We need a gripper that hangs under a road-rail excavator and lays railway sleepers five at a time. Track crews want to pick five off a stack by their ends, spread them to track spacing and set them down in one go. Sleepers are concrete or wood, 2,200 to 2,600 mm long and up to 350 kg each. They lie 300, 320 or 340 mm apart in the stack, centre to centre, and go down at 600, 650, 700 or 750. I want them within 10 mm of the set spacing with nobody measuring. Spreading may take 10 s at most, even at the machine's lowest oil flow. One man should be able to change the spacing on site with hand tools. The driver can't see the sleeper ends, so the gripper has to find its own height on the stack. It must turn endlessly, at 5 rpm, and a burst hose must never drop a sleeper.

It hangs on the cross pin of the stick by two hooks, each 55 mm thick with a 90 mm throat, 352 mm apart inside. The excavator gives three double-acting circuits, 25 to 50 l/min at up to 200 bar, plus a drain line. There is no electrical supply. Keep the gripper under 1,600 kg empty. Gathered up for the truck it may be 2,550 mm wide and 3,800 mm long. It lives outdoors all year, in ballast dust and frost.

We'll build about 20 a year. We're a steel fabrication shop, so no castings and nothing that needs dies, and we buy in the hydraulic units.

# The design

**What the brief means in loads**

Five sleepers weigh 1,750 kg. With the gripper, about 3,200 kg hangs on the stick: 31 kN, or 63 kN if I double it for shock. Each sleeper end puts 1.7 kN on a foot. The longest sleeper is wider than the truck allows, so the gripper must shrink in that direction. Along the beam, the outer sleepers travel from 600 to 1,500 mm off centre.

**Three choices that fix the layout**

| Choice | Option | Verdict |
|---|---|---|
| Reaching the sleeper ends | Fixed arms, hinged jaws | A jaw hinged 413 mm above its foot needs 29° to cover the 200 mm at each end between short and long sleepers. Its foot rises 52 mm and its pad no longer lies flat. |
| | Telescopic arms, straight jaws | Chosen: 2,280 mm wide closed, 2,880 open |
| Spacing five arms | Lazy tongs | With 850 mm bars they stand 795 mm across at 300 pitch, right where the rotator's pedestal stands. |
| | A cylinder for each moving arm | Four strokes to keep in step without sensors |
| | Two cylinders and slotted links | Chosen: steel stops set the pitch |
| Closing the jaws | One cylinder per arm | It would have to cross under the beam, where the arm's own tie runs. |
| | One per jaw, inside the arm | Chosen: ten small cylinders, well protected |

**Beam and carriages**

An H beam leaves a recess on each side for a spread cylinder. It is 220 wide and 200 high, with 16 mm flanges and an 8 mm web. Fully spread and doubled for shock it bends by about 25 kNm; over about 550,000 mm³, where bolt holes and a slot in the web weaken it, that is 45 MPa. The flange edges must also take M8 threads for the wear strips, which leaves 4 mm of steel on each side of the thread.

The arms ride on polyamide strips. I allow them 0.7% of growth with heat and water, or 6.6 mm at the screw 940 mm from the fixed one, so that screw has 7 mm of slot each way. Shims set 1 mm of play and later take up wear.

Each cylinder pushes 65 mm off centre on a carriage 180 mm long. With friction of 0.3, 2 × 0.3 × 65/180 = 0.22, well below the 1 at which it would jam.

**Spreading to a set pitch**

Each cylinder is 50/35 with a 900 mm stroke. At 100 bar it pushes 19.6 kN, while two loaded arms of about 1,040 kg drag with some 3 kN. Taken as a plain 35 mm rod over its full 2,320 mm, it buckles at 28 kN. The cylinder is anchored beyond mid-beam, 820 mm on the far side, because its closed length is 1,420 mm.

An outer arm pulls its neighbour by two slotted links, and two more stop that neighbour against the fixed middle arm. Four holes give the four pitches. Even if one link takes all 19.6 kN, its two 12 × 12 legs see 68 MPa. Both links of a pair must use the same hole. Buffers with cross-pinned plungers set the three stack pitches.

**Jaws that reach under**

A 40/22 cylinder at 140 bar pulls 12.3 kN. The worst grip is at the toe:

- Jaw plate, 140 × 25: 12.3 kN × 364 mm ÷ 14,580 mm³ = 307 MPa. S355 would have almost nothing in hand, so the plate is 450 HB wear steel. Its weld to the slide can still tire, even with ground and peened toes, and a jaw that breaks there drops a sleeper. The life of this weld must be worked out before release; if it is too short, the closing pressure must come down, which costs grip.
- Slide pads, 382 mm apart: 5.2 kNm gives 13.6 kN a pad, or 2.8 MPa on the polyamide.
- Carriage tie under the beam: 12.3 kN × 340 mm on its 10 mm plate alone would give 1,400 MPa. A 100 × 40 × 5 tube welded below brings this to about 190 MPa.

The foot reaches 40 mm under the sleeper. Fully open, the toes stand 2,690 mm apart, 45 mm clear of each end of a 2,600 sleeper. Soles on the outer arms land on the sleepers and set the depth, from 145 to 265 mm above the feet.

**Turning and hanging**

The bought rotator is rated 10 t and 2,000 Nm. Loaded and spread, the inertia is about 4,700 kg m² by estimate. Reaching 5 rpm (0.52 rad/s) in 2 s takes 1,230 Nm. Its four oil ducts serve grip and spread, so no hose twists.

A 50 mm pin at right angles to the stick's pin lets the gripper swing 60° each way. It bends by 31.4 kN × 40.5 mm; over 12,050 mm³ that is 105 MPa. Each hook has a latch that stands as a strut, so the stick's pin pushes it onto a solid finger. The spring plunger only holds it in place.

**Pieces and how they are made**

| Piece | Material | Process |
|---|---|---|
| Flanges, tie plates, posts, bars | S355 | sawn flat bar, drilled, welded |
| Web, lugs, links, hooks | S355 | laser-cut |
| Ears, head plate, pedestal's posts and flange | S355 | flame-cut, bored or turned where they mate |
| Arms and slides | S355 square tube | sawn; pin holes reamed |
| Jaw plates, feet | wear steel 450 HB | laser-cut, welded with preheat |
| Covers | S235, 3 mm | laser-cut, folded |
| Pins | 42CrMo4 | turned |
| Wear strips; slide pads | PA6 | sawn profile, routed; turned |
| Jaw pads | TPU | sawn strip |
| Swing bushes | phosphor bronze | turned |
| Valve block | aluminium 6061-T6 | milled |

At 20 a year, sawing, profile cutting and welding need no tooling beyond jigs. Rotator, cylinders, valves, flow divider, hoses and fasteners are bought.

**Oil without electrics**

A flow divider keeps the two spread cylinders in step. A 1.3 mm orifice in each jaw cylinder makes the ten jaws run together. Pilot check valves sit on all twelve barrels, so a burst hose cannot release them. Four manifolds on the covers' skirts feed ten pairs of hose loops. Those of the outer arms are longer, to stay slack at full spread.

**Assembly and service**

The anchor lugs are welded to the loose web and reamed there, because the flanges later cover their holes. Jaws go into the arms, then the arms onto the beam: middle, inner, outer. Links, rotator, covers and pipes follow, then head, suspension and hoses. Wear is taken up with shims.

**Check against the brief**

| Target | Verdict |
|---|---|
| Five sleepers of 350 kg, 2,200 to 2,600 long | Met on size: pads close to 2,170, toes open to 2,690. On the shortest sleeper the 30 mm jaw pads leave 15 mm of stroke at each end, where 20 mm pads would leave only 5, but they leave only 40 mm of foot under the sleeper. Their screw heads lie 13 mm deep, and a pad must be changed before it wears down to them; beyond 15 mm of wear the sleeper lies loose on the feet and can slide off. Strength is missed so far: the life of the weld between jaw and slide has to be worked out, and the lower closing pressure that it may call for isn't in the model. Strength to be proved by a load test. |
| Stack and track pitches | Met, by holes in plungers and links |
| Within 10 mm | To be tested. Link play adds about 1.2 mm at the outer arm, and a carriage tilting in its 2 mm of height play up to 5 mm, which shims may have to close; how the sleeper sits in its jaws is unproven. |
| Spread in 10 s at 25 l/min | Met: 3.53 l takes 8.5 s |
| One man, hand tools | To be tested. Wing nuts and R-clips come off by hand, but the low links must tip over tall studs or have their caps unscrewed. |
| Finds its own height | By the depth stops, from 145 to 265 mm. The sleepers' height and the stack's gap for the 12 mm feet must be asked of the buyer. |
| Endless turning, 5 rpm | Endless: met, by the oil ducts. Speed not shown: at 0.63 l a turn the preset 3.2 l/min gives 5.1 rpm before leakage, so the flow inserts must be ordered to the maker's figures. |
| Burst hose | Met, by valves on the barrels |
| Hooks and oil supply | Met: 90, 55 and 352 mm; three circuits and a drain |
| Under 1,600 kg | Planned at 1,250 kg; adding up the pieces gives nearer 1,430. Both pass, with 170 kg left for hoses, oil and weld metal; to be weighed. |
| 2,550 × 3,800 mm | Met: 2,280 × 3,400 |
| Outdoors all year | To be tested; covers and slotted strips are the provision. Soaked PA6 can grow over 2%, so the strips may need longer slots and more than the 10 mm gap between their ends. |

**Weak spots still open**

- The rotator has no brake. From 5 rpm the loaded beam runs on about 18° against its relief valve, over half a metre at its ends. The buyer has yet to say if that will do; if not, it needs a brake.
- Only friction holds the inner arms until the links or buffers reach them. The tilt at which they slide has to be worked out; they may need a detent.
- Nothing mechanical centres a sleeper between its jaws. How far off centre it may lie is a question for the buyer.
- Each 25 mm stud on the inner arms carries two links, 22 mm apart in height. If one side takes all 19.6 kN, the stud bends with about 280 MPa at a sharp shoulder, and yields at 335. Its fatigue life must be calculated before release, and may call for a radius and 42CrMo4. It is the next place to inspect after the welds between jaws and slides.

design.py (build123d, millimetres) builds the pieces and their assembly, and ends with product, the parts list, where each made piece names the folder of its shop programs. Its other words: bodies: what moves as one, the first standing still; joins: how the copies of a body hold; joints: a tree, each at 0 in the pose drawn; stops: copies that meet at the end of a range; cables: drawn only; order: each copy with the way it comes from, and how far; show: about six seconds of the product at work; stands: false if it is held, hung or bolted down; mounted: what a wall, door or bench holds; part_of: the larger machine; carries: the load of its use; yearly: how many are made in a year; spec: the ratings, loads, sizes and flows of such a product; drives: what moves each axis; tools: tool points with their payload. Part 1 of 3:

FILE: design.py
"""Five-sleeper laying gripper for a road-rail excavator.

x runs along the sleepers, y along the beam. Five cross arms ride on an H beam under a rotator;
two cylinders spread them to track pitch, and ten more draw the jaws in under the sleeper ends.
"""

from collections import namedtuple
from functools import cache
from math import asin, atan2, cos, degrees, hypot, pi, radians, sin, tan

from build123d import *


# ---- Work
PITCH, OPEN_PITCH = 300, 750
SPREAD = OPEN_PITCH - PITCH  # travel of an inner arm; an outer one goes twice as far
GRIP_STROKE = 300  # the pads close to 2170 and the toes open to 2690, for sleepers of 2200 to 2600
SLEEPER_KG = 350
PLAY = 1  # between the carriages and the wear strips, set with shims

# ---- Standard parts
COARSE = {8: 1.25, 10: 1.5, 12: 1.75, 16: 2, 20: 2.5}
CLEAR = {8: 9, 10: 11, 12: 13.5, 16: 17.5}
FINE = 1.5  # pitch of the ISO 9974 ports
PORT, PIPE_PORT, PLUG, SUPPLY_PORT, PORT_DEPTH, LARGE_PORT_DEPTH = 14, 18, 20, 22, 14, 17
PORT_STUD, LARGE_STUD = 12, 14  # lengths of the ISO 9974 stud ends
SINK_D, SINK_HEAD = 20, 17.92  # countersink for ISO 10642 M8
WEAR_SINK_D = 24  # in plastics that wear, the heads lie deeper
SUNK, WEAR_SUNK = (SINK_D - SINK_HEAD) / 2, (WEAR_SINK_D - SINK_HEAD) / 2
TAP_DEPTH = 20  # blind M8 threads
WASHER_T = 3
CHAMFER = 1
HOSE_END_L, JUMPER_END_L, ELBOW_H, ELBOW_L, UNION_L, SOCKET, OIL_WAY = 65, 45, 22, 50, 50, 9, 8
SHIM_PACK, THICKEST_PACK = 2, 4  # under wear strips, guide liners and slide pads; chosen from 0 to 4 to suit the rolled stock, and made up as they wear

BEAM_L, BEAM_H, BEAM_Z = 3400, 200, 465
FLANGE_W, FLANGE_T, WEB_T = 220, 16, 8
END_W, END_H, END_T, END_CLIP, END_DROP, END_SCREW_X = 280, 270, 12, 28, 7, 70
FLANGE_L = BEAM_L - 2 * END_T
WEB_H = BEAM_H - 2 * FLANGE_T
FLANGE_DZ = (BEAM_H - FLANGE_T) / 2
BEAM_TOP, BEAM_BOTTOM = BEAM_Z + BEAM_H / 2, BEAM_Z - BEAM_H / 2
COPE_L, COPE_H, COPE_R = 70, 125, 20
WEB_SLOT = (280, 36)  # the return hose crosses here
STRIP_L, STRIP_W, STRIP_H, STRIP_BACK, STRIP_GROOVE, STRIP_GAP = 1630, 30, 34, 12, 17, 10
STRIP_Y = (STRIP_L + STRIP_GAP) / 2
STRIP_SCREWS = [470 * (i - 1.5) for i in range(4)]
STRIP_FLOAT = (4, 0, 4, 7)  # polyamide grows by 0.7% with heat and water: one screw locates a strip, the others stand in slots
PACKER = (160, 180, 10)  # under the beam at the middle arm
PACKER_BOLTS = (100, 146)

# ---- Covers
COVER_T, COVER_R, COVER_HALF, SKIRT_L, SKIRT_ANGLE = 3, 5, 132, 60, 50
POST = (100, 30, 60)
POST_SCREW_X, PIPE_POST_SCREW_X = 18, 40  # where two pipes pass over a post, its screws stand beside them
COVER_Z = BEAM_TOP + POST[2]
COVER_TOP = COVER_Z + COVER_T
DIVIDER_Y, PIPE_POST_Y = -965, -320
POSTS_Y = [-1600, -1220, DIVIDER_Y, PIPE_POST_Y, 320, 810, 1220, 1600]
COVER_START, COVER_SEAM, COVER_END = 62, 1000, FLANGE_L / 2 - 2
FRONT_COVER, MID_COVER, REAR_COVER = (-COVER_END, -COVER_START), (COVER_START, COVER_SEAM - 1), (COVER_SEAM + 1, COVER_END)
PIPE_NOTCH = (150, 62, 17)  # width, depth, middle
ACCESS_HOLE = 34  # over each saddle bolt, for a torque wrench

# ---- Carriages and arms
ARM, ARM_WALL, ARM_R, ARM_L = 140, 5, 10, 975
ARM_BOTTOM = BEAM_Z - FLANGE_DZ - STRIP_H / 2 - PLAY
ARM_Z, ARM_TOP = ARM_BOTTOM + ARM / 2, ARM_BOTTOM + ARM
CARRIAGE_L, SIDE_H, SIDE_T = 180, 250, 12
SIDE_X = FLANGE_W / 2 + SHIM_PACK + STRIP_BACK + PLAY
ARM_X = SIDE_X + SIDE_T
TIE_L, TIE_T = 790, 10
TIE_TUBE, TIE_TUBE_WALL, TIE_TUBE_R = (500, 100, 40), 5, 10
GUIDE, LINER_T, LINER_SCREW_Y = (25, 160, 15), 10, 50
LINER_Z = BEAM_Z + FLANGE_DZ + STRIP_H / 2 + PLAY
GUIDE_Z = LINER_Z + LINER_T + SHIM_PACK
GUSSET_L, GUSSET_H, GUSSET_T, GUSSET_NOSE, GUSSET_Y = 70, 80, 10, 10, 48
SKID, SKID_WALL, SKID_R, SKID_L, SKID_X = 30, 3, 4, 150, 840
BOSS, GREASE_HOLE = (60, 50, 16), 10

# ---- Jaws
JAW_X, JAW_W, JAW_T, JAW_TOP = 1115, 140, 25, 486
FOOT_L, FOOT_W, FOOT_T, FOOT_R, FOOT_LAND, FOOT_BEVEL = 95, 180, 12, 15, 5, 20
PAD_W, PAD_H, PAD_T, PAD_Z, PAD_SCREWS, PAD_SINK = 130, 220, 30, 135, (90, 160), 10  # the countersinks start this deep, to leave rubber for wear
SLIDE, SLIDE_WALL, SLIDE_R, SLIDE_L = 110, 4, 8, 785
SLIDE_X = JAW_X - SLIDE_L
BUTTON_D, BUTTON_T, BUTTON_HOLE, BUTTON_AT = 94, 7.5, 25, (50, 432)  # as wide as the slide's flat, so that they bear at its corners
SPIGOT_L = SLIDE_WALL + THICKEST_PACK
SEAM_GROOVE = (16, 2.5)  # clears the weld bead inside the arm tube
DOUBLER_L, DOUBLER_T, DOUBLER_LAND, DOUBLER_BEVEL = 120, 6, 1, 45  # under the slide at the jaw; the arm tube's seam lies on top, clear of it

# ---- Cylinders and their pins
PIN_D, PIN_FIT, PIN_HEAD_D, PIN_HEAD_T, PIN_TAIL, PIN_CHAMFER = 20, 0.04, 30, 4, 3.5, 1  # 20 H7/f8
CLIP_D, CLIP_OUTSIDE, CLIP_T, CLIP_GROOVE, PIN_FLOAT = 19, 24, 1.2, 1.3, 1.2  # groove to DIN 471, 20 x 1.2
SHIM_D, SHIM_T = 28, 1  # DIN 988; its thickness is chosen to suit the width of the tube
EYE_D, EYE_PLAY = 38, 2
GRIP_BORE, GRIP_ROD, GRIP_PIN_X, GRIP_CLOSED = 40, 22, 185, 470
GRIP_PORTS, GRIP_PORT_Z = (65, 105), 55
WINDOW, WINDOW_R, WINDOW_X = (100, 50), 10, 278  # the hose ends rise through it
SPREAD_BORE, SPREAD_ROD, SPREAD_X, SPREAD_Z = 50, 35, 65, 460
ANCHOR_Y, LUG_Y = 820, 2 * PITCH
SPREAD_CLOSED = ANCHOR_Y + LUG_Y
SPREAD_VALVE, SPREAD_PORT_Y, SPREAD_PORT_Z = (60, 130), 15, -46
BALL_EYE_D, BALL_EYE_T, BALL_D, BALL_T, SHANK_L = 50, 14, 24, 16, 45  # spherical plain bearing GE 20 to ISO 12240-1 at both ends
LUG_T, LUG_R, LUG_BASE, ANCHOR_BACK = 15, 27, 140, 110
FORK_GAP = BALL_T + EYE_PLAY
FORK_H = FORK_GAP + 2 * LUG_T
RIB_W, RIB_T, RIB_CLIP = 25, 15, 8  # behind each anchor; they lead its moment from the web into the flanges

# ---- Pitch links
LINK_W, LINK_T, LINK_TAIL, LINK_NOSE, LINK_HOLE, LINK_SLOT = 60, 12, 100, 40, 25.5, 36
SLOT_SPARE = 10  # the buffers meet before the slot ends
LINK_HOLES = [OPEN_PITCH - pitch for pitch in (750, 700, 650, 600)]
HAND_HOLE_X, HAND_HOLE = -60, 16  # too small to drop over a stud
LANES = {-1: 525, 1: 595}  # x of the front and the rear links
STUD_OUT, STUD_D, STUD_M, STUD_THREAD, COLLAR_D, COLLAR_T = 35, 25, 12, 24, 48, 4
STUD_PAD = (60, 130, 12)  # leads the pull of a link into the side walls of the arm
RELIEF_D, RELIEF_L = 9.4, 3  # thread relief
BUSH_D, BUSH_BORE, BUSH_FLANGE, LINK_GAP, LINK_FLOAT = 34, 25.25, 4, 2, 1
BUSH_H = LINK_FLOAT + LINK_T + LINK_GAP + BUSH_FLANGE
PEG_H, PEG_CAP_T, PEG_CAP_TOP_D = COLLAR_T + LINK_T + LINK_GAP, 6, 28  # the cap keeps the low link on its peg
SPACER_T = 9  # carries the high link over that cap
STUD_Z = ARM_TOP + STUD_PAD[2]
LOW_LINK_Z = STUD_Z + COLLAR_T
BUSH_Z = LOW_LINK_Z + LINK_T + SPACER_T
HIGH_LINK_Z = BUSH_Z + LINK_FLOAT

# ---- Buffers, pointers and depth stops
BUFFER_X, BUFFER, SLEEVE_WALL, SLEEVE_L = 1040, 50, 9, 290
R_CLIP_Y, R_CLIP_WIRE, R_CLIP_HOLE = 120, 4, 4.5
PLUNGER_D, PLUNGER_L, PLUNGER_HEAD_D, PLUNGER_HEAD_T = 31.5, 200, 46, 15
PLUNGER_HOLES = [pitch - ARM / 2 - R_CLIP_Y for pitch in (300, 320, 340)]  # one for each closed pitch
BUFFER_LUG_L, BUFFER_LUG_ANGLE = 45, 50
POINTER_X, POINTER_Y, POINTER_Z, POINTER_D, POINTER_L, POINTER_HOLE = 1086, 30, 35, 16, 380, 16.5
POINTER_BLOCK = (36, 50, 55)
POINTER_REACH = {(-1, 1): 130, (-1, -1): 130, (1, 1): 100, (1, -1): 230}  # by end and side; set by hand
STOP_X, STOP_POST, STOP_POST_Z, STOP_BOLTS_Z = 430, (40, 25, 250), 305, (330, 505)
LOW_STOP_BOLTS_Z = (415, 475)  # with both bolts here, in the upper slot, the sole comes 30 lower for wooden sleepers
STOP_W, STOP_T, STOP_TRAVEL, SOLE_T, SOLE_Z = 65, 10, 90, 20, 187
STOP_POST_TOP = STOP_POST_Z + STOP_POST[2]
STOP_POST_Y = (ARM + STOP_POST[1]) / 2
STOP_FACE = ARM / 2 + STOP_POST[1]
STOP_BRIDGE = (STOP_POST[0], 2 * STOP_FACE, STOP_T)
STOP_LEG_H = STOP_POST_TOP + STOP_BRIDGE[2] - SOLE_Z - SOLE_T

# ---- Pedestal and rotator
SADDLE, SADDLE_WINDOW, SADDLE_BOLTS = (186, 460, 20), (94, 320), (140, 400)
PEDESTAL_POST, PEDESTAL_X = (35, 110, 150), 70
PEDESTAL_FOOT = (350, 35)  # runs out under the covers to the saddle bolts
ROTOR_D, PEDESTAL_T, PEDESTAL_BORE, ROTOR_PCD = 215, 45, 80, 160
ROTOR_BOLTS = [(ROTOR_PCD / 2 * cos(radians(a + b)), ROTOR_PCD / 2 * sin(radians(a + b))) for a in (90, 270) for b in (-25, 0, 25)]
PEDESTAL_Z = BEAM_TOP + SADDLE[2] + PEDESTAL_POST[2]
ROTOR_Z = PEDESTAL_Z + PEDESTAL_T
ROTOR_FLANGE_T, NECK_D, NECK_H, ROTOR_SPIGOT, ROTOR_PORT_X = 30, 150, 90, 4, 17
TEE_Z, TEE_NUT, TEE_REACH, TEE_HALF = 48, (35, 52), 65, 85  # the tee's nut stands outside the rotor's flange
HOUSING_D, HOUSING_H, PILOT_D = 226, 150, 25
JUMPER_PORTS, JUMPER_PORT_Z, PORT_BOSS_TOP = [(-85, -135), (170, -130), (170, -175)], 90, 135  # turning and drain
HEAD_Z = ROTOR_Z + NECK_H + HOUSING_H

# ---- Head and suspension
HEAD_D, HEAD_FLATS, HEAD_T, TONGUE_W, TONGUE_L, HEAD_BOLTS = 270, 210, 35, 120, 185, (75, 76)
SWING_Z, SWING_D, SWING_FIT, SWING_CHAMFER = 1235, 50, 0.3, 2  # a mandrel holds the ears in line to 0.2 as they are welded, and the pin's play takes that up
EAR_T, EAR_Y, EAR_R, EAR_BASE = 40, 62, 58, 145
EAR_H = SWING_Z - HEAD_Z - HEAD_T
SWING_STOP = (115, 120, 65)
FLAG_T, FLAG_R, FLAG_REACH, FLAG_END_R, FLAG_THREAD = 10, 38, 65, 22, 24
SWING_HEAD_D, SWING_HEAD_T, SWING_RING_T = 62, 5, 3  # the ring's thickness is chosen to suit the welded ears
SWING_CLIP_D, SWING_CLIP_OUTSIDE, SWING_CLIP_T, SWING_CLIP_GROOVE, SWING_FLOAT, SWING_TAIL = 47, 58, 2, 2.15, 0.2, 5  # groove to DIN 471, 50 x 2
SWING_GRIP = 2 * (EAR_Y + EAR_T) + FLAG_T + SWING_RING_T + SWING_FLOAT
SWING_PIN_L = SWING_GRIP + SWING_CLIP_GROOVE + SWING_TAIL
YOKE_W, CHEEK_T, CHEEK_R, YOKE_TOP, YOKE_BOSS_D, YOKE_BORE, SWING_BUSH_L = 120, 20, 62, 170, 85, 60, 40
NIPPLE_M, NIPPLE_PITCH = 8, 1  # grease nipple between the bushes
BRIDGE_T, BUMPER, STRAP_BOLT = 15, (130, 60, 30), (130, 130)
HOOK_GAP, HOOK_T, CORE_T, HOOK_FOOT, HOOK_Z = 352, 20, 15, 100, 410
HOOK_R, THROAT_D, MOUTH_ANGLE, HOOK_BASE, HOOK_CHIN = 115, 90, -25, 150, (108, -165)
HOOK_OUT = HOOK_GAP / 2 + 2 * HOOK_T + CORE_T
TILT = degrees(atan2(HOOK_FOOT, HOOK_OUT) + asin((SWING_Z - HEAD_Z - SWING_STOP[2]) / hypot(HOOK_FOOT, HOOK_OUT)))
LATCH_AT, LATCH_HUB, LATCH_L, LATCH_W, LATCH_T = (72, -111), 20, 72, 28, 14
LATCH_OPEN, LATCH_TURN, LATCH_FINGER, FINGER_PLAY = 150, 33, (238, 275), 0.2  # it shuts clockwise
LOBE_R, TAIL_R, TAIL_ANGLE, THUMB_L, THUMB_W = 64, 32, 195, 48, 14
DOWEL_D, LOCK_HOLE, LOCK_R, LOCK_ANGLE, LOCK_HEAD, LOCK_LIFT = 12, 12.5, 50, 190, 12, 20
LOCK_AT = (LATCH_AT[0] + LOCK_R * cos(radians(LOCK_ANGLE)), LATCH_AT[1] + LOCK_R * sin(radians(LOCK_ANGLE)))

# ---- Valve block
BLOCK, BLOCK_X, BLOCK_Z, BRACKET = (290, 140, 165), 48, 935, (300, 15, 70)
BLOCK_Y = -TONGUE_L - BRACKET[1] - BLOCK[1] / 2
BLOCK_BOLT_X, BLOCK_BOLT_Z, BLOCK_CBORE = 130, 110, (17.5, 15)
ROW_Y, GALLERY_D, CROSS_D, OUTLET_Z, OVERRUN = 35, 12, 16, 30, 4
GRIP_LINES, DRAIN_LINE = (-90, 30), 105  # front row: closing, opening, drain
TURN_LINES, SPREAD_LINES = (-100, 25), (-35, 80)  # rear row; the spread's lines open, then close the arms
SPREAD_OUT_Y = -12  # the spread's oil turns forward through its flow controls and goes down here
INSERT_STEP, INSERT_COLLAR = 26, (20, 4)  # flow regulators under the supply ports for gripping and turning
THROTTLE_M, THROTTLE_PITCH, THROTTLE_DEPTH, THROTTLE_SEAT = 27, 2, 22, (48, 6)
THROTTLE_ROOM, LAND_D, LAND_DRILL, LAND_DEPTH = 66, 19, 18.8, 84  # the cartridge's nose seals in the land, between inlet and outlet
RELIEF_DEPTH, RELIEF_Z = 76, 70
RELIEFS = [(-1, -ROW_Y, 84, GRIP_LINES[1]), (-1, ROW_Y, RELIEF_Z, TURN_LINES[1]), (1, SPREAD_OUT_Y, RELIEF_Z, SPREAD_LINES[0])]  # face, row, height, far gallery
OPENING_RELIEF = (-1, -ROW_Y, 44, GRIP_LINES[1])
GAUGE_Z, GAUGE_D = 28, 6  # gauge ports of the grip
TEST_AT, TEST_M, TEST_PITCH, TEST_DEPTH = (-117, 64), 10, 1, 10  # gauge port of the rotator
LONG_FITTING, SHORT_FITTING = 155, 100

# ---- Manifolds and pipes
MANIFOLD_D, MANIFOLD_WALL, MANIFOLD_L, MANIFOLD_GAP = 30, 6, 1000, 45
OUTLETS_Y, INLET_Y = {-2: -460, -1: -170, 0: 0, 1: 170, 2: 460}, -85
CLAMP_Y, CLAMP_DOWN, CLAMP_PLATE, CLAMP, CLAMP_COVER = 360, 32, (44, 30, 10), (80, 30, 19.5), (79, 30, 3)  # DIN 3015-3, group 4D
MANIFOLD_UP = CLAMP_PLATE[2] + CLAMP[2] + 0.5
CLAMP_TOP = 2 * MANIFOLD_UP - CLAMP_PLATE[2]
WELD_SOCKET_D, WELD_SOCKET_H, WELD_SOCKET_HOLE = 22, 17, 16  # gives each port a flat seal face and a full thread
VALVE_L = 100
PIPE_D, PIPE_WALL, PIPE_R, PIPE_UP = 15, 1.5, 35, 17
PIPE_BORE = PIPE_D - 2 * PIPE_WALL
PIPE_Z = COVER_TOP + PIPE_UP
PIPES_X = (-35, 15, 70)
PIPE_DOWN_Y, PIPE_DROP, PIPE_HOLE, FEED_STRAIGHT = -1648, 130, 34, 70
COUPLING_STOP, LONG_COUPLING_STOP, NUT_H = 14, 66, 15  # from the port's face to the pipe's end; the long one brings its hexagons out under the pedestal's flange
LINK_PIPE_SPAN, LINK_PIPE_DROP = 140, 65  # from the valve block to the rotator
GROMMET_GRIP = 0.6  # the rubber is this much tight in the flange and on the pipe
DIVIDER, DIVIDER_X, DIVIDER_SOCKET = (126, 64, 45), -17, 40
PIPE_RUN = DIVIDER_Y - DIVIDER_SOCKET - PIPE_DOWN_Y
FEED_L = -DIVIDER_Y - DIVIDER_SOCKET  # to the rotator's axis
FEED_RISE = ROTOR_Z - ROTOR_SPIGOT - LONG_COUPLING_STOP - PIPE_Z

# ---- Hoses; each supply hose is given by its diameter, its fitting and its way down to the quick coupling
SUPPLY_D, THIN_D, LOOP_D, RECESS_D, JUMPER_D = 30, 20, 18, 16, 13
JUMPER_R, TEE_SAG = 52, 8  # the jumpers stay above the hoses that turn with the beam
OUTER_LOOP = 40  # the loops of the outer arms reach this much further, to stay slack at full spread
COUPLING_L, CAP_R, CAP_BEVEL, DRAIN_NIPPLE_D = 150, 21, 3, 28
GUARD_D, GUARD_RIB, GUARD_PITCH = 40, 6, 24
GUARDS = [(4, 10, 760), (3, 1030, 250), (1, 1090, 190)]  # spiral guards: the hose, how far along it, how long
SUPPLY_HOSES = [
    (SUPPLY_D, LONG_FITTING, [(-80, -302, 1338), (-170, -298, 1372), (-280, -295, 1362), (-420, -300, 1318), (-570, -320, 1200), (-650, -350, 1000), (-620, -400, 790), (-512, -435, 630),
                              (-454, -447, 490), (-412, -432, 310), (-355, -375, 160), (-305, -315, 30)]),
    (SUPPLY_D, LONG_FITTING, [(15, -318, 1370), (-140, -335, 1412), (-300, -345, 1360), (-440, -358, 1220), (-518, -372, 1020), (-522, -385, 820), (-465, -398, 640),
                              (-428, -408, 480), (-372, -412, 290), (-250, -345, 135), (-160, -295, 30)]),
    (SUPPLY_D, SHORT_FITTING, [(-15, -228, 1305), (-110, -210, 1358), (-215, -195, 1310), (-310, -180, 1185), (-375, -165, 1010), (-395, -145, 815), (-395, -135, 600),
                               (-390, -135, 420), (-350, -110, 250), (-290, -20, 125), (-240, 80, 30)]),
    (SUPPLY_D, SHORT_FITTING, [(92, -215, 1335), (200, -175, 1420), (330, -145, 1380), (460, -90, 1230), (550, 0, 1000), (565, 70, 790), (510, 130, 630),
                               (462, 150, 490), (510, 190, 290), (660, 275, 115), (770, 340, 30)]),
    (SUPPLY_D, SHORT_FITTING, [(158, -245, 1283), (245, -265, 1315), (338, -285, 1262), (410, -300, 1130), (455, -295, 955), (468, -255, 800), (464, -185, 640),
                               (450, -150, 470), (400, -70, 270), (310, 80, 105), (240, 195, 30)]),
    (THIN_D, HOSE_END_L, [(-80, -228, 1240), (-155, -205, 1268), (-258, -170, 1210), (-365, -125, 1050), (-440, -40, 880), (-465, 80, 700), (-460, 150, 500),
                          (-415, 165, 300), (-335, 200, 140), (-265, 235, 25)]),
]
DRAIN_HOSE = [(172, -307, 1215), (222, -314, 1238), (272, -324, 1208), (297, -334, 1130), (308, -348, 1005), (268, -385, 860), (160, -485, 775), (40, -620, 705), (-100, -760, 672), (-200, -900, 608),
              (-292, -1000, 500), (-368, -1052, 350), (-385, -1060, 295), (-412, -1072, 205)]

UP, DOWN, RIGHT, LEFT, REAR, FRONT = (0, 0, 1), (0, 0, -1), (1, 0, 0), (-1, 0, 0), (0, 1, 0), (0, -1, 0)
STAND = (Align.CENTER, Align.CENTER, Align.MIN)
HANG = (Align.CENTER, Align.CENTER, Align.MAX)
BOTH = (1, -1)


# ======================================================================== features
def frame(at, x=RIGHT, z=UP):
    return Location(Plane(at, x_dir=x, z_dir=z))


def spot(at, along):
    """Where a hole or a screw starts; it runs along the given way."""
    return frame(at, REAR if abs(along[0]) > 0.5 else RIGHT, -Vector(along))


def polar(r, angle, centre=(0, 0)):
    return (centre[0] + r * cos(radians(angle)), centre[1] + r * sin(radians(angle)))


def corners(size):
    return [(s * size[0] / 2, e * size[1] / 2) for s in BOTH for e in BOTH]


def tangent(point, r, hand):
    """Where a line from the point touches the circle r about the origin."""
    return polar(r, degrees(atan2(point[1], point[0])) + hand * (90 - degrees(asin(r / hypot(*point)))))


def blind(d, depth):
    Cylinder(d / 2, depth, align=HANG, mode=Mode.SUBTRACT)


def drilled(d, depth):
    """A blind hole that ends in the drill's point."""
    blind(d, depth)
    with Locations((0, 0, -depth)):
        Cone(0, d / 2, d / 2 / tan(radians(59)), align=HANG, mode=Mode.SUBTRACT)


def tapped(size, depth, pitch=None):
    pitch = pitch or COARSE[size]
    blind(size, depth)
    drilled(tap_drill(size, pitch), depth + 3 * pitch)


def tap_drill(size, pitch):
    return round(size - pitch + 0.01, 1)


def countersunk(depth, d):
    blind(CLEAR[8], depth)
    Cone(0, d / 2, d / 2, align=HANG, mode=Mode.SUBTRACT)


def rod(d, z0, z1, mode=Mode.ADD):
    with Locations((0, 0, min(z0, z1))):
        Cylinder(d / 2, abs(z1 - z0), align=STAND, mode=mode)


def hexagon(flats, z0, z1, mode=Mode.ADD):
    with BuildSketch(Plane.XY.offset(z0)) as section:
        RegularPolygon(flats / 2, 6, major_radius=False)
    extrude(section.sketch, amount=z1 - z0, mode=mode)


def turned(*profile):
    """Revolves the points (r, z) about z."""
    with BuildSketch(Plane.XZ) as section:
        with BuildLine():
            Polyline(*profile, close=True)
        make_face()
    revolve(section.sketch, Axis.Z)


def square_tube(size, wall, r, plane):
    with BuildSketch(plane) as section:
        RectangleRounded(size, size, r)
        RectangleRounded(size - 2 * wall, size - 2 * wall, r - wall, mode=Mode.SUBTRACT)
    return section.sketch


def bar(size):
    with BuildPart() as part:
        Box(*size, align=STAND)
    return part.part


# ======================================================================== beam
FLANGE_THREADS = [*(((s * FLANGE_W / 2, e * STRIP_Y + y, 0), (-s, 0, 0), TAP_DEPTH) for s in BOTH for e in BOTH for y in STRIP_SCREWS),
                  *(((s * END_SCREW_X, e * FLANGE_L / 2, 0), (0, -e, 0), TAP_DEPTH + 4) for s in BOTH for e in BOTH)]


def flange():
    """The flat bar with the threads for the wear strips and the end plates."""
    with BuildPart() as part:
        Box(FLANGE_W, FLANGE_L, FLANGE_T)
        for at, along, depth in FLANGE_THREADS:
            with Locations(spot(at, along)):
                tapped(8, depth)
    return part.part


@cache
def make_top_flange():
    with BuildPart() as part:
        add(flange())
        with GridLocations(*SADDLE_BOLTS, 2, 2):
            Hole(16 / 2)
        with Locations([(x, PIPE_DOWN_Y) for x in PIPES_X]):
            Hole(PIPE_HOLE / 2)
    return part.part


@cache
def make_bottom_flange():
    with BuildPart() as part:
        add(flange())
        with GridLocations(*PACKER_BOLTS, 2, 2):
            Hole(12 / 2)
    return part.part


@cache
def make_web():
    with BuildPart() as part:
        with BuildSketch():
            Rectangle(FLANGE_L, WEB_H)
            with Locations([(e * FLANGE_L / 2, WEB_H / 2) for e in BOTH]):
                RectangleRounded(2 * COPE_L, 2 * COPE_H, COPE_R, mode=Mode.SUBTRACT)
            with Locations((0, SPREAD_Z + SPREAD_PORT_Z - BEAM_Z)):
                SlotOverall(*WEB_SLOT, mode=Mode.SUBTRACT)
        extrude(amount=WEB_T)
    return part.part


@cache
def make_anchor():
    """One of the two lugs on the web that take the foot of a spread cylinder."""
    heel = (WEB_T / 2 - SPREAD_X, -ANCHOR_BACK)
    toe = tangent(heel, LUG_R, 1)
    with BuildPart() as part:
        with BuildSketch():
            with BuildLine():
                Polyline((0, LUG_R), (heel[0], LUG_R), heel, toe)
                ThreePointArc(toe, (LUG_R, 0), (0, LUG_R))
            make_face()
        extrude(amount=LUG_T)
        Hole(PIN_D / 2)
    return part.part


@cache
def make_anchor_rib():
    with BuildPart() as part:
        with BuildSketch() as outline:
            Rectangle(RIB_W, WEB_H, align=(Align.MIN, Align.CENTER))
            chamfer(outline.vertices().group_by(Axis.X)[0], RIB_CLIP)
        extrude(amount=RIB_T)
    return part.part


def post(screw_x):
    with BuildPart() as part:
        Box(*POST, align=STAND)
        with Locations([(s * screw_x, 0, POST[2]) for s in BOTH]):
            tapped(8, TAP_DEPTH)
    return part.part


@cache
def make_cover_post():
    return post(POST_SCREW_X)


@cache
def make_pipe_post():
    return post(PIPE_POST_SCREW_X)


@cache
def make_wear_strip():
    """y points away from the middle of the beam."""
    with BuildPart() as part:
        with BuildSketch(Plane.XZ):
            with Locations((STRIP_BACK, 0)):
                Rectangle(STRIP_W, STRIP_H, align=(Align.MAX, Align.CENTER))
            Rectangle(STRIP_W, STRIP_GROOVE, align=(Align.MAX, Align.CENTER), mode=Mode.SUBTRACT)
        extrude(amount=STRIP_L / 2, both=True)
        for y, reach in zip(STRIP_SCREWS, STRIP_FLOAT):
            with Locations([spot((STRIP_BACK, y + dy, 0), LEFT) for dy in {-reach, reach}]):
                countersunk(STRIP_BACK, WEAR_SINK_D)
            if reach:
                cone = STRIP_BACK - (WEAR_SINK_D - CLEAR[8]) / 2
                with BuildSketch(Plane.XZ.offset(-y)):
                    Polygon((0, 0), (STRIP_BACK, 0), (STRIP_BACK, WEAR_SINK_D / 2), (cone, CLEAR[8] / 2), (0, CLEAR[8] / 2), align=None)
                    mirror(about=Plane.XZ)
                extrude(amount=reach, both=True, mode=Mode.SUBTRACT)
    return part.part


@cache
def make_strip_shim():
    with BuildPart() as part:
        Box(STRIP_L, FLANGE_T, SHIM_PACK, align=STAND)
        with Locations([(x, 0) for x in STRIP_SCREWS]):
            Hole(CLEAR[8] / 2)
    return part.part


END_SCREWS = [(s * END_SCREW_X, e * FLANGE_DZ) for s in BOTH for e in BOTH]


@cache
def make_end_plate():
    with BuildPart() as part:
        with BuildSketch() as outline:
            with Locations((0, -BEAM_H / 2 - END_DROP)):
                Rectangle(END_W, END_H, align=(Align.CENTER, Align.MIN))
            chamfer(outline.vertices().group_by(Axis.Y)[0], END_CLIP)
            fillet(outline.vertices().group_by(Axis.Y)[-1], 8)
        extrude(amount=END_T)
        with Locations([(x, y, END_T) for x, y in END_SCREWS]):
            countersunk(END_T, SINK_D)
    return part.part


def cover_screws(span):
    return [(s * (PIPE_POST_SCREW_X if y == PIPE_POST_Y else POST_SCREW_X), y) for y in POSTS_Y if span[0] < y < span[1] for s in BOTH]


def cover_holes(span):
    """Each hole's place and diameter."""
    return [*((at, CLEAR[8]) for at in cover_screws(span)), *((at, ACCESS_HOLE) for at in corners(SADDLE_BOLTS) if span[0] < at[1] < span[1])]


def cover(span):
    """A sheet with two sloping skirts that keeps ballast off the wear strips."""
    edge = Vector(COVER_HALF, COVER_T)
    tip = edge + Vector(polar(SKIRT_L, -SKIRT_ANGLE))
    inner_edge = Vector(COVER_HALF - COVER_T * tan(radians(SKIRT_ANGLE / 2)), 0)
    inner_tip = tip + Vector(polar(COVER_T, -SKIRT_ANGLE - 90))
    with BuildPart() as part:
        with BuildSketch(Plane.XZ.offset(-span[1])):
            with BuildLine():
                FilletPolyline((0, COVER_T), edge, tip, radius=COVER_R + COVER_T)
                Line(tip, inner_tip)
                FilletPolyline(inner_tip, inner_edge, (0, 0), radius=COVER_R)
                mirror(about=Plane.YZ)
            make_face()
        extrude(amount=span[1] - span[0])
        for at, d in cover_holes(span):
            with Locations(at):
                Hole(d / 2)
    return part.part


def pipe_notch():
    with BuildSketch() as notch:
        with Locations((PIPE_NOTCH[2], FRONT_COVER[0])):
            RectangleRounded(PIPE_NOTCH[0], 2 * PIPE_NOTCH[1], 10)
    return notch.sketch


@cache
def make_front_cover():
    with BuildPart() as part:
        add(cover(FRONT_COVER))
        extrude(pipe_notch(), amount=COVER_T, mode=Mode.SUBTRACT)
    return part.part


@cache
def make_mid_cover():
    return cover(MID_COVER)


@cache
def make_rear_cover():
    return cover(REAR_COVER)


@cache
def make_clamp_plate():
    with BuildPart() as part:
        Box(*CLAMP_PLATE, align=STAND)
        Hole(8 / 2)
    return part.part


@cache
def make_packer():
    with BuildPart() as part:
        with BuildSketch():
            RectangleRounded(*PACKER[:2], 10)
            with GridLocations(*PACKER_BOLTS, 2, 2):
                Circle(CLEAR[12] / 2, mode=Mode.SUBTRACT)
        extrude(amount=PACKER[2])
    return part.part


# ======================================================================== arms
@cache
def make_tie_plate():
    return bar((TIE_L, CARRIAGE_L, TIE_T))


@cache
def make_middle_tie_plate():
    with BuildPart() as part:
        Box(TIE_L, CARRIAGE_L, TIE_T, align=STAND)
        with GridLocations(*PACKER_BOLTS, 2, 2):
            Hole(CLEAR[12] / 2)
    return part.part


@cache
def make_tie_tube():
    length, width, height = TIE_TUBE
    with BuildPart() as part:
        with BuildSketch(Plane.YZ):
            RectangleRounded(width, height, TIE_TUBE_R)
            offset(amount=-TIE_TUBE_WALL, mode=Mode.SUBTRACT)
        extrude(amount=length / 2, both=True)
    return part.part


@cache
def make_side_plate():
    return bar((SIDE_T, CARRIAGE_L, SIDE_H))


LINER_SCREWS = [(0, e * LINER_SCREW_Y) for e in BOTH]


def guide_layer(thickness, hole):
    with BuildPart() as part:
        Box(*GUIDE[:2], thickness, align=STAND)
        with Locations(LINER_SCREWS):
            Hole(hole / 2)
    return part.part


@cache
def make_guide_bar():
    return guide_layer(GUIDE[2], CLEAR[8])


@cache
def make_guide_shim():
    return guide_layer(SHIM_PACK, CLEAR[8])


@cache
def make_guide_liner():
    """Screwed under the guide bar; the carriage hangs on the wear strip by it."""
    return guide_layer(LINER_T, 8)


@cache
def make_gusset():
    with BuildPart() as part:
        with BuildSketch():
            Polygon((0, 0), (GUSSET_L, 0), (GUSSET_L, GUSSET_NOSE), (GUSSET_NOSE, GUSSET_H), (0, GUSSET_H), align=None)
        extrude(amount=GUSSET_T)
    return part.part


@cache
def make_arm_tube():
    with BuildPart() as part:
        extrude(square_tube(ARM, ARM_WALL, ARM_R, Plane.YZ), amount=ARM_L)
        with Locations(spot((GRIP_PIN_X - ARM_X, 0, 0), REAR)):
            Hole(PIN_D / 2)
        with BuildSketch(Plane.XY.offset(ARM / 2)):
            with Locations((WINDOW_X - ARM_X, 0)):
                RectangleRounded(*WINDOW, WINDOW_R)
        extrude(amount=-ARM_WALL, mode=Mode.SUBTRACT)
        with Locations(spot((SKID_X - ARM_X, 0, -ARM / 2), UP)):
            blind(GREASE_HOLE, ARM_WALL)
    return part.part


@cache
def make_hose_skid():
    with BuildPart() as part:
        extrude(square_tube(SKID, SKID_WALL, SKID_R, Plane.XZ), amount=SKID_L / 2, both=True)
    return part.part


@cache
def make_grease_boss():
    with BuildPart() as part:
        Box(*BOSS, align=STAND)
        Hole(PLUG / 2)
    return part.part


@cache
def make_rod_lug():
    """One of the two lugs on a carriage that take the eye of a piston rod."""
    heel = (SIDE_X - SPREAD_X, LUG_BASE / 2)
    x, y = tangent(heel, LUG_R, 1)
    with BuildPart() as part:
        with BuildSketch():
            with BuildLine():
                Polyline((x, -y), (heel[0], -heel[1]), heel, (x, y))
                ThreePointArc((x, y), (-LUG_R, 0), (x, -y))
            make_face()
        extrude(amount=LUG_T)
        Hole(PIN_D / 2)
    return part.part


# ======================================================================== jaws
BUTTON_SEATS = [((x, SLIDE / 2 * y, SLIDE / 2 * z), (0, -y, -z)) for x in BUTTON_AT for y, z in ((0, 1), (0, -1), (1, 0), (-1, 0))]
SLIDE_PIN_X = GRIP_PIN_X + GRIP_CLOSED - SLIDE_X


@cache
def make_slide_tube():
    with BuildPart() as part:
        extrude(square_tube(SLIDE, SLIDE_WALL, SLIDE_R, Plane.YZ), amount=SLIDE_L)
        with Locations([spot(*seat) for seat in BUTTON_SEATS]):
            blind(BUTTON_HOLE, SLIDE_WALL)
        with Locations(spot((SLIDE_PIN_X, 0, 0), REAR)):
            Hole(PIN_D / 2)
    return part.part


@cache
def make_slide_doubler():
    """Takes the pull of the jaw off the slide's thin lower wall. It is welded all round to the slide, and right through at its bevel to the jaw plate."""
    with BuildPart() as part:
        Box(DOUBLER_L, SLIDE, DOUBLER_T, align=(Align.MIN, Align.CENTER, Align.MIN))
        with BuildSketch(Plane.XZ):
            Polygon((0, DOUBLER_LAND), ((DOUBLER_T - DOUBLER_LAND) / tan(radians(DOUBLER_BEVEL)), DOUBLER_T), (0, DOUBLER_T), align=None)
        extrude(amount=SLIDE, both=True, mode=Mode.SUBTRACT)
    return part.part


PAD_HOLES = corners(PAD_SCREWS)
JAW_THREADS = [(x, PAD_Z - FOOT_T + y) for x, y in PAD_HOLES]


@cache
def make_jaw_plate():
    """Of the foot's wear plate, since a grip at the toe bends it to 310 MPa; the toes of its weld to slide and doubler are ground and peened."""
    with BuildPart() as part:
        with BuildSketch():
            Rectangle(JAW_W, JAW_TOP - FOOT_T, align=(Align.CENTER, Align.MIN))
        extrude(amount=JAW_T)
        with Locations(JAW_THREADS):
            Hole(8 / 2)
    return part.part


@cache
def make_foot():
    """The toe is bevelled so that it finds its way under the sleeper."""
    run = (FOOT_T - FOOT_LAND) / tan(radians(FOOT_BEVEL))
    with BuildPart() as part:
        with BuildSketch() as outline:
            Rectangle(FOOT_L, FOOT_W, align=(Align.MIN, Align.CENTER))
            fillet(outline.vertices().group_by(Axis.X)[0], FOOT_R)
        extrude(amount=FOOT_T)
        with BuildSketch(Plane.XZ):
            Polygon((0, FOOT_LAND), (run, FOOT_T), (0, FOOT_T), align=None)
        extrude(amount=FOOT_W, both=True, mode=Mode.SUBTRACT)
    return part.part


@cache
def make_jaw_pad():
    with BuildPart() as part:
        Box(PAD_W, PAD_H, PAD_T, align=STAND)
        with Locations([(x, y, PAD_T) for x, y in PAD_HOLES]):
            blind(WEAR_SINK_D, PAD_SINK)
        with Locations([(x, y, PAD_T - PAD_SINK) for x, y in PAD_HOLES]):
            countersunk(PAD_T - PAD_SINK, WEAR_SINK_D)
    return part.part


BUTTON_PROFILE = [(0, BUTTON_T), (BUTTON_D / 2 - 2, BUTTON_T), (BUTTON_D / 2, BUTTON_T - 2), (BUTTON_D / 2, 0), (BUTTON_HOLE / 2 + 0.045, 0),
                  (BUTTON_HOLE / 2 + 0.045, 1 - SPIGOT_L), (BUTTON_HOLE / 2 - 0.5, -SPIGOT_L), (0, -SPIGOT_L)]


@cache
def make_slide_pad():
    """It is pressed in with its groove along the slide, once the cylinder's eye has passed its seat."""
    with BuildPart() as part:
        turned(*BUTTON_PROFILE)
        with Locations((0, 0, BUTTON_T)):
            Box(BUTTON_D, *SEAM_GROOVE, align=HANG, mode=Mode.SUBTRACT)
    return part.part


@cache
def make_pad_shim():
    with BuildPart() as part:
        Cylinder(BUTTON_D / 2, SHIM_PACK, align=STAND)
        Hole(BUTTON_HOLE / 2 + 0.25)
    return part.part


def pin_length(grip):
    return grip + PIN_FLOAT + CLIP_GROOVE + PIN_TAIL


def pin(grip):
    """A headed pin with a circlip groove; the shank points up."""
    r, length = (PIN_D - PIN_FIT) / 2, pin_length(grip)
    with BuildPart() as part:
        rod(PIN_HEAD_D, -PIN_HEAD_T, 0)
        rod(2 * r, 0, length)
        rims = part.edges().filter_by(GeomType.CIRCLE).sort_by(Axis.Z)
        chamfer([rims[0], rims[-1]], PIN_CHAMFER)
        with BuildSketch(Plane.XZ):
            with Locations((CLIP_D / 2, grip + PIN_FLOAT)):
                Rectangle(r, CLIP_GROOVE, align=Align.MIN)
        revolve(axis=Axis.Z, mode=Mode.SUBTRACT)
    return part.part


@cache
def make_cylinder_pin():
    return pin(SLIDE)


@cache
def make_anchor_pin():
    return pin(ARM)


@cache
def make_eye_pin():
    return pin(FORK_H)


# ======================================================================== pitch links, buffers, pointers, depth stops
@cache
def make_pitch_link():
    with BuildPart() as part:
        with BuildSketch():
            with Locations((-LINK_TAIL, 0)):
                RectangleRounded(LINK_TAIL + OPEN_PITCH + LINK_NOSE, LINK_W, 6, align=(Align.MIN, Align.CENTER))
            with Locations([(x, 0) for x in LINK_HOLES]):
                Circle(LINK_HOLE / 2, mode=Mode.SUBTRACT)
            with Locations((HAND_HOLE_X, 0)):
                Circle(HAND_HOLE / 2, mode=Mode.SUBTRACT)
            with Locations(((PITCH - SLOT_SPARE + OPEN_PITCH) / 2, 0)):
                SlotOverall(SLOT_SPARE + SPREAD + BUSH_D + 0.6, LINK_SLOT, mode=Mode.SUBTRACT)
        extrude(amount=LINK_T)
    return part.part


def stud_profile(collar, shank):
    """Collar, plain shank, relief and M12 thread, from the bottom up."""
    shoulder, r = collar + shank, STUD_M / 2
    top = shoulder + STUD_THREAD
    return [(0, top), (r - 1.2, top), (r, top - 1.2), (r, shoulder + RELIEF_L), (RELIEF_D / 2, shoulder + RELIEF_L), (RELIEF_D / 2, shoulder),
            (STUD_D / 2 - 0.8, shoulder), (STUD_D / 2, shoulder - 0.8), (STUD_D / 2, collar), (COLLAR_D / 2, collar), (COLLAR_D / 2, 0), (0, 0)]


OUTER_STUD = stud_profile(HIGH_LINK_Z - STUD_Z, LINK_T - 2)
INNER_STUD = stud_profile(COLLAR_T, LINK_T + SPACER_T + BUSH_H - 2)
PEG = [(0, PEG_H), (BUSH_D / 2 - 1, PEG_H), (BUSH_D / 2, PEG_H - 1), (BUSH_D / 2, COLLAR_T - 0.3), (COLLAR_D / 2, COLLAR_T - 0.3), (COLLAR_D / 2, 0), (0, 0)]
PEG_CAP = [(0, PEG_CAP_T), (PEG_CAP_TOP_D / 2, PEG_CAP_T), (COLLAR_D / 2, 2), (COLLAR_D / 2, 0), (0, 0)]
LINK_SPACER = [(BUSH_BORE / 2, SPACER_T), (COLLAR_D / 2 - CHAMFER, SPACER_T), (COLLAR_D / 2, SPACER_T - CHAMFER), (COLLAR_D / 2, 0), (BUSH_BORE / 2, 0)]
LINK_BUSH = [(BUSH_BORE / 2, BUSH_H), (BUSH_D / 2 - 0.5, BUSH_H), (BUSH_D / 2, BUSH_H - 0.5), (BUSH_D / 2, BUSH_FLANGE),
             (COLLAR_D / 2, BUSH_FLANGE), (COLLAR_D / 2, 0), (BUSH_BORE / 2, 0)]


@cache
def make_stud_pad():
    return bar(STUD_PAD)


@cache
def make_outer_stud():
    with BuildPart() as part:
        turned(*OUTER_STUD)
    return part.part


@cache
def make_inner_stud():
    with BuildPart() as part:
        turned(*INNER_STUD)
    return part.part


@cache
def make_link_peg():
    with BuildPart() as part:
        turned(*PEG)
        Hole(8 / 2)
    return part.part


@cache
def make_peg_cap():
    """Coned, so that the nose of a sagging high link rides over it."""
    with BuildPart() as part:
        turned(*PEG_CAP)
        with Locations((0, 0, PEG_CAP_T)):
            countersunk(PEG_CAP_T, SINK_D)
    return part.part


@cache
def make_link_spacer():
    with BuildPart() as part:
        turned(*LINK_SPACER)
    return part.part


@cache
def make_link_bush():
    with BuildPart() as part:
        turned(*LINK_BUSH)
    return part.part


@cache
def make_buffer_sleeve():
    with BuildPart() as part:
        with BuildSketch(Plane.XZ):
            Circle(BUFFER / 2)
            Circle(BUFFER / 2 - SLEEVE_WALL, mode=Mode.SUBTRACT)
        extrude(amount=SLEEVE_L / 2, both=True)
        with Locations([(0, e * R_CLIP_Y) for e in BOTH]):
            Hole(R_CLIP_HOLE / 2)
    return part.part


PLUNGER = [(0, PLUNGER_L), (PLUNGER_D / 2 - 1.5, PLUNGER_L), (PLUNGER_D / 2, PLUNGER_L - 1.5), (PLUNGER_D / 2, PLUNGER_HEAD_T),
           (PLUNGER_HEAD_D / 2, PLUNGER_HEAD_T), (PLUNGER_HEAD_D / 2, 0), (0, 0)]


@cache
def make_buffer_plunger():
    with BuildPart() as part:
        turned(*PLUNGER)
        with Locations([spot((0, 0, z), RIGHT) for z in PLUNGER_HOLES]):
            Hole(R_CLIP_HOLE / 2)
    return part.part


@cache
def make_buffer_lug():
    rake = BUFFER / 2 * tan(radians(BUFFER_LUG_ANGLE))
    with BuildPart() as part:
        with BuildSketch(Plane.XZ):
            Polygon((0, 0), (BUFFER_LUG_L + rake, 0), (BUFFER_LUG_L - rake, BUFFER), (0, BUFFER), align=None)
        extrude(amount=BUFFER / 2, both=True)
    return part.part


@cache
def make_buffer_block():
    return bar((BUFFER, ARM, BUFFER))


@cache
def make_pointer_block():
    with BuildPart() as part:
        Box(*POINTER_BLOCK, align=STAND)
        with Locations(spot((0, 0, POINTER_Z), REAR)):
            Hole(POINTER_HOLE / 2)
        with Locations((0, 0, POINTER_BLOCK[2])):
            blind(8, POINTER_BLOCK[2] - POINTER_Z)
    return part.part


@cache
def make_pointer_rod():
    with BuildPart() as part:
        Cylinder(POINTER_D / 2, POINTER_L, align=STAND)
        chamfer(part.edges().filter_by(GeomType.CIRCLE), CHAMFER)
    return part.part


@cache
def make_stop_post():
    with BuildPart() as part:
        Box(*STOP_POST, align=STAND)
        with Locations([spot((0, 0, z - STOP_POST_Z), REAR) for z in STOP_BOLTS_Z + LOW_STOP_BOLTS_Z]):
            Hole(16 / 2)
        with Locations((0, 0, STOP_POST[2])):
            tapped(10, TAP_DEPTH)
    return part.part


@cache
def make_stop_bridge():
    with BuildPart() as part:
        Box(*STOP_BRIDGE, align=STAND)
        with Locations([(0, e * STOP_POST_Y) for e in BOTH]):
            Hole(CLEAR[10] / 2)
    return part.part


@cache
def make_stop_leg():
    with BuildPart() as part:
        with BuildSketch() as outline:
            Rectangle(STOP_W, STOP_LEG_H, align=(Align.CENTER, Align.MIN))
            fillet(outline.vertices().group_by(Axis.Y)[-1], 5)
            with Locations([(0, z - SOLE_Z - SOLE_T - STOP_TRAVEL / 2) for z in STOP_BOLTS_Z]):
                SlotCenterToCenter(STOP_TRAVEL, CLEAR[16], rotation=90, mode=Mode.SUBTRACT)
        extrude(amount=STOP_T)
    return part.part


SOLE = (STOP_W, 2 * (STOP_FACE + STOP_T), SOLE_T)


@cache
def make_stop_sole():
    return bar(SOLE)


# ======================================================================== pedestal, head and suspension
@cache
def make_saddle():
    with BuildPart() as part:
        with BuildSketch():
            RectangleRounded(*SADDLE[:2], 15)
            RectangleRounded(*SADDLE_WINDOW, 15, mode=Mode.SUBTRACT)
        extrude(amount=SADDLE[2])
        with GridLocations(*SADDLE_BOLTS, 2, 2):
            Hole(CLEAR[16] / 2)
    return part.part


@cache
def make_pedestal_post():
    thickness, width, height = PEDESTAL_POST
    with BuildPart() as part:
        with BuildSketch() as outline:
            Rectangle(width, height, align=(Align.CENTER, Align.MIN))
            Rectangle(*PEDESTAL_FOOT, align=(Align.CENTER, Align.MIN))
            fillet(outline.vertices().group_by(Axis.Y)[1], 8)
        extrude(amount=thickness)
    return part.part


@cache
def make_pedestal_flange():
    with BuildPart() as part:
        Cylinder(ROTOR_D / 2, PEDESTAL_T, align=STAND)
        Hole(PEDESTAL_BORE / 2)
        chamfer(part.edges().filter_by(GeomType.CIRCLE).group_by(Axis.Z)[-1], CHAMFER)
        with Locations(ROTOR_BOLTS):
            Hole(CLEAR[16] / 2)
    return part.part


HEAD_HOLES = [(i * HEAD_BOLTS[0], e * HEAD_BOLTS[1] / 2) for i in (-1, 0, 1) for e in BOTH]


@cache
def make_head_plate():
    with BuildPart() as part:
        with BuildSketch():
            Circle(HEAD_D / 2)
            Rectangle(HEAD_FLATS, 2 * HEAD_D, mode=Mode.INTERSECT)
            Rectangle(TONGUE_W, TONGUE_L, align=(Align.CENTER, Align.MAX))
        extrude(amount=HEAD_T)
        Hole(PILOT_D / 2)
        with Locations(HEAD_HOLES):
            Hole(CLEAR[16] / 2)
    return part.part


@cache
def make_ear():
    shoulder = (EAR_BASE / 2, -EAR_R)
    x, y = tangent(shoulder, EAR_R, 1)
    with BuildPart() as part:
        with BuildSketch():
            with BuildLine():
                Polyline((-x, y), (-shoulder[0], shoulder[1]), (-EAR_BASE / 2, -EAR_H), (EAR_BASE / 2, -EAR_H), shoulder, (x, y))
                ThreePointArc((x, y), (0, EAR_R), (-x, y))
            make_face()
        extrude(amount=EAR_T)
        Hole(SWING_D / 2)
        with Locations((0, -FLAG_REACH, EAR_T)):
            tapped(12, FLAG_THREAD)
    return part.part


@cache
def make_swing_stop():
    return bar(SWING_STOP)


@cache
def make_valve_bracket():
    with BuildPart() as part:
        Box(*BRACKET)
        with Locations([spot((s * BLOCK_BOLT_X, 0, 0), REAR) for s in BOTH]):
            Hole(10 / 2)
    return part.part


@cache
def make_swing_pin():
    """Its head lies behind the flag and a circlip on its tail, so that neither the flag's weld nor its bolt alone keeps it in."""
    with BuildPart() as part:
        rod(SWING_HEAD_D, -SWING_HEAD_T, 0)
        rod(SWING_D - SWING_FIT, 0, SWING_PIN_L)
        chamfer(part.edges().filter_by(GeomType.CIRCLE).sort_by(Axis.Z)[-1], SWING_CHAMFER)
        with BuildSketch(Plane.XZ):
            with Locations((SWING_CLIP_D / 2, SWING_GRIP)):
                Rectangle(SWING_D / 2, SWING_CLIP_GROOVE, align=Align.MIN)
        revolve(axis=Axis.Z, mode=Mode.SUBTRACT)
    return part.part

@cache
def make_pin_flag():
    lean = degrees(asin((FLAG_R - FLAG_END_R) / FLAG_REACH))
    (x0, y0), (x1, y1) = polar(FLAG_R, -lean), polar(FLAG_END_R, -lean, (0, -FLAG_REACH))
    with BuildPart() as part:
        with BuildSketch():
            with BuildLine():
                ThreePointArc((x0, y0), (0, FLAG_R), (-x0, y0))
                Line((-x0, y0), (-x1, y1))
                ThreePointArc((-x1, y1), (0, -FLAG_REACH - FLAG_END_R), (x1, y1))
                Line((x1, y1), (x0, y0))
            make_face()
            Circle(SWING_D / 2, mode=Mode.SUBTRACT)
            with Locations((0, -FLAG_REACH)):
                Circle(CLEAR[12] / 2, mode=Mode.SUBTRACT)
        extrude(amount=FLAG_T)
    return part.part


@cache
def make_yoke_cheek():
    heel = (HOOK_GAP / 2, HOOK_FOOT + 5)
    x, y = tangent(heel, CHEEK_R, -1)
    with BuildPart() as part:
        with BuildSketch():
            with BuildLine():
                Polyline((x, y), heel, (heel[0], YOKE_TOP), (-heel[0], YOKE_TOP), (-heel[0], heel[1]), (-x, y))
                ThreePointArc((-x, y), (0, -CHEEK_R), (x, y))
            make_face()
            Circle(YOKE_BOSS_D / 2 + 0.2, mode=Mode.SUBTRACT)
        extrude(amount=CHEEK_T)
        with Locations((-STRAP_BOLT[0], STRAP_BOLT[1])):
            Hole(20 / 2)
    return part.part


NIPPLE_SEAT = ((YOKE_BOSS_D / 2, 0, YOKE_W / 2), LEFT)


@cache
def make_yoke_boss():
    with BuildPart() as part:
        Cylinder(YOKE_BOSS_D / 2, YOKE_W, align=STAND)
        Hole(YOKE_BORE / 2)
        chamfer(part.edges().filter_by(GeomType.CIRCLE).sort_by(SortBy.RADIUS)[:2], CHAMFER)
        with Locations(spot(*NIPPLE_SEAT)):
            blind(NIPPLE_M, YOKE_BOSS_D / 2)
    return part.part


BUSH_IN, BUSH_OUT = (SWING_D - SWING_FIT + 0.2) / 2, (YOKE_BORE + 0.09) / 2  # the bore closes by 0.07 as the bush is pressed in
SWING_BUSH = [(BUSH_IN, SWING_BUSH_L - 1), (SWING_D / 2 + 1, SWING_BUSH_L), (YOKE_BORE / 2 - 0.5, SWING_BUSH_L), (BUSH_OUT, SWING_BUSH_L - 2),
              (BUSH_OUT, 1.5), (YOKE_BORE / 2 + 8, 1.5), (YOKE_BORE / 2 + 8, 0), (BUSH_IN, 0)]


@cache
def make_swing_bush():
    with BuildPart() as part:
        turned(*SWING_BUSH)
    return part.part


BRIDGE = (HOOK_GAP, YOKE_W - 2 * CHEEK_T, BRIDGE_T)


@cache
def make_yoke_bridge():
    return bar(BRIDGE)


@cache
def make_yoke_bumper():
    return bar(BUMPER)


def hook_outline():
    """Drawn about the middle of the throat; the mouth opens to the rear."""
    heel = (-HOOK_BASE / 2, HOOK_FOOT - HOOK_Z)
    back, brow = tangent(heel, HOOK_R, -1), tangent(HOOK_CHIN, HOOK_R, 1)
    with BuildSketch() as outline:
        with BuildLine():
            Polyline(back, heel, (-heel[0], heel[1]), HOOK_CHIN, brow)
            ThreePointArc(brow, (0, HOOK_R), back)
        make_face()
        with Locations(polar(HOOK_R, MOUTH_ANGLE)):
            SlotCenterToCenter(2 * HOOK_R, THROAT_D, rotation=MOUTH_ANGLE, mode=Mode.SUBTRACT)
        fillet(outline.vertices().filter_by(lambda v: v.X > HOOK_BASE / 2 + 1), 12)
    return outline.sketch


def sector(r, start, end):
    with BuildSketch() as wedge:
        with BuildLine():
            Polyline(polar(r, end), (0, 0), polar(r, start))
            CenterArc((0, 0), r, start, end - start)
        make_face()
    return wedge.sketch


@cache
def make_hook_plate():
    with BuildPart() as part:
        extrude(hook_outline(), amount=HOOK_T)
        with Locations(LATCH_AT):
            Hole(DOWEL_D / 2)
        with Locations(LOCK_AT):  # the plunger's pin reaches through the latch into this plate
            Hole(LOCK_HOLE / 2)
    return part.part


@cache
def make_lock_plate():
    """The outer layer of a hook, with the thread for the indexing plunger."""
    with BuildPart() as part:
        add(make_hook_plate())
        with Locations(LOCK_AT):
            Hole(PLUG / 2)
    return part.part


@cache
def make_hook_core():
    """The middle layer of a hook: it leaves room for the latch, and its finger stops the latch at both ends."""
    room = LATCH_L + LATCH_W / 2 + 3
    with BuildPart() as part:
        with BuildSketch():
            add(hook_outline())
            with Locations(LATCH_AT):
                add(sector(room, LATCH_FINGER[1] - 360, LATCH_FINGER[0]), mode=Mode.SUBTRACT)
                Circle(LATCH_HUB + 2, mode=Mode.SUBTRACT)
        extrude(amount=CORE_T)
    return part.part


LATCH_HOLES = [polar(LOCK_R, LOCK_ANGLE - LATCH_OPEN + turn) for turn in (0, LATCH_TURN)]


@cache
def make_latch():
    """A pawl that stands against the stick's pin as a strut: the pin drives it onto the core's finger, and the plunger only holds its place."""
    with BuildPart() as part:
        with BuildSketch():
            Circle(LATCH_HUB)
            with Locations((LATCH_L / 2, 0)):
                SlotCenterToCenter(LATCH_L, LATCH_W)
            add(sector(LOBE_R, 0, LATCH_FINGER[0] - LATCH_OPEN - FINGER_PLAY))
            add(sector(TAIL_R, LATCH_FINGER[1] - LATCH_OPEN + LATCH_TURN + FINGER_PLAY, TAIL_ANGLE))
            with Locations(polar(THUMB_L / 2, TAIL_ANGLE)):
                SlotCenterToCenter(THUMB_L, THUMB_W, rotation=TAIL_ANGLE)
        extrude(amount=LATCH_T)
        with Locations((0, 0), *LATCH_HOLES):
            Hole(LOCK_HOLE / 2)
    return part.part


# ======================================================================== oil ways
GRIP_TOPS, TURN_TOPS, SPREAD_TOPS = ([(x, y) for x in lines] for lines, y in ((GRIP_LINES, -ROW_Y), (TURN_LINES, ROW_Y), (SPREAD_LINES, ROW_Y)))
DRAIN_TOP = (DRAIN_LINE, -ROW_Y)
SUPPLY_LINES = [*GRIP_TOPS, SPREAD_TOPS[0], TURN_TOPS[1], SPREAD_TOPS[1], TURN_TOPS[0]]  # in the order of the supply hoses
PIPE_OUTLETS = [*GRIP_TOPS, *((x, SPREAD_OUT_Y) for x in SPREAD_LINES)]
SIDE_OUTLETS = [(-1, *TURN_TOPS[0]), (1, *TURN_TOPS[1]), (1, *DRAIN_TOP)]  # face, gallery
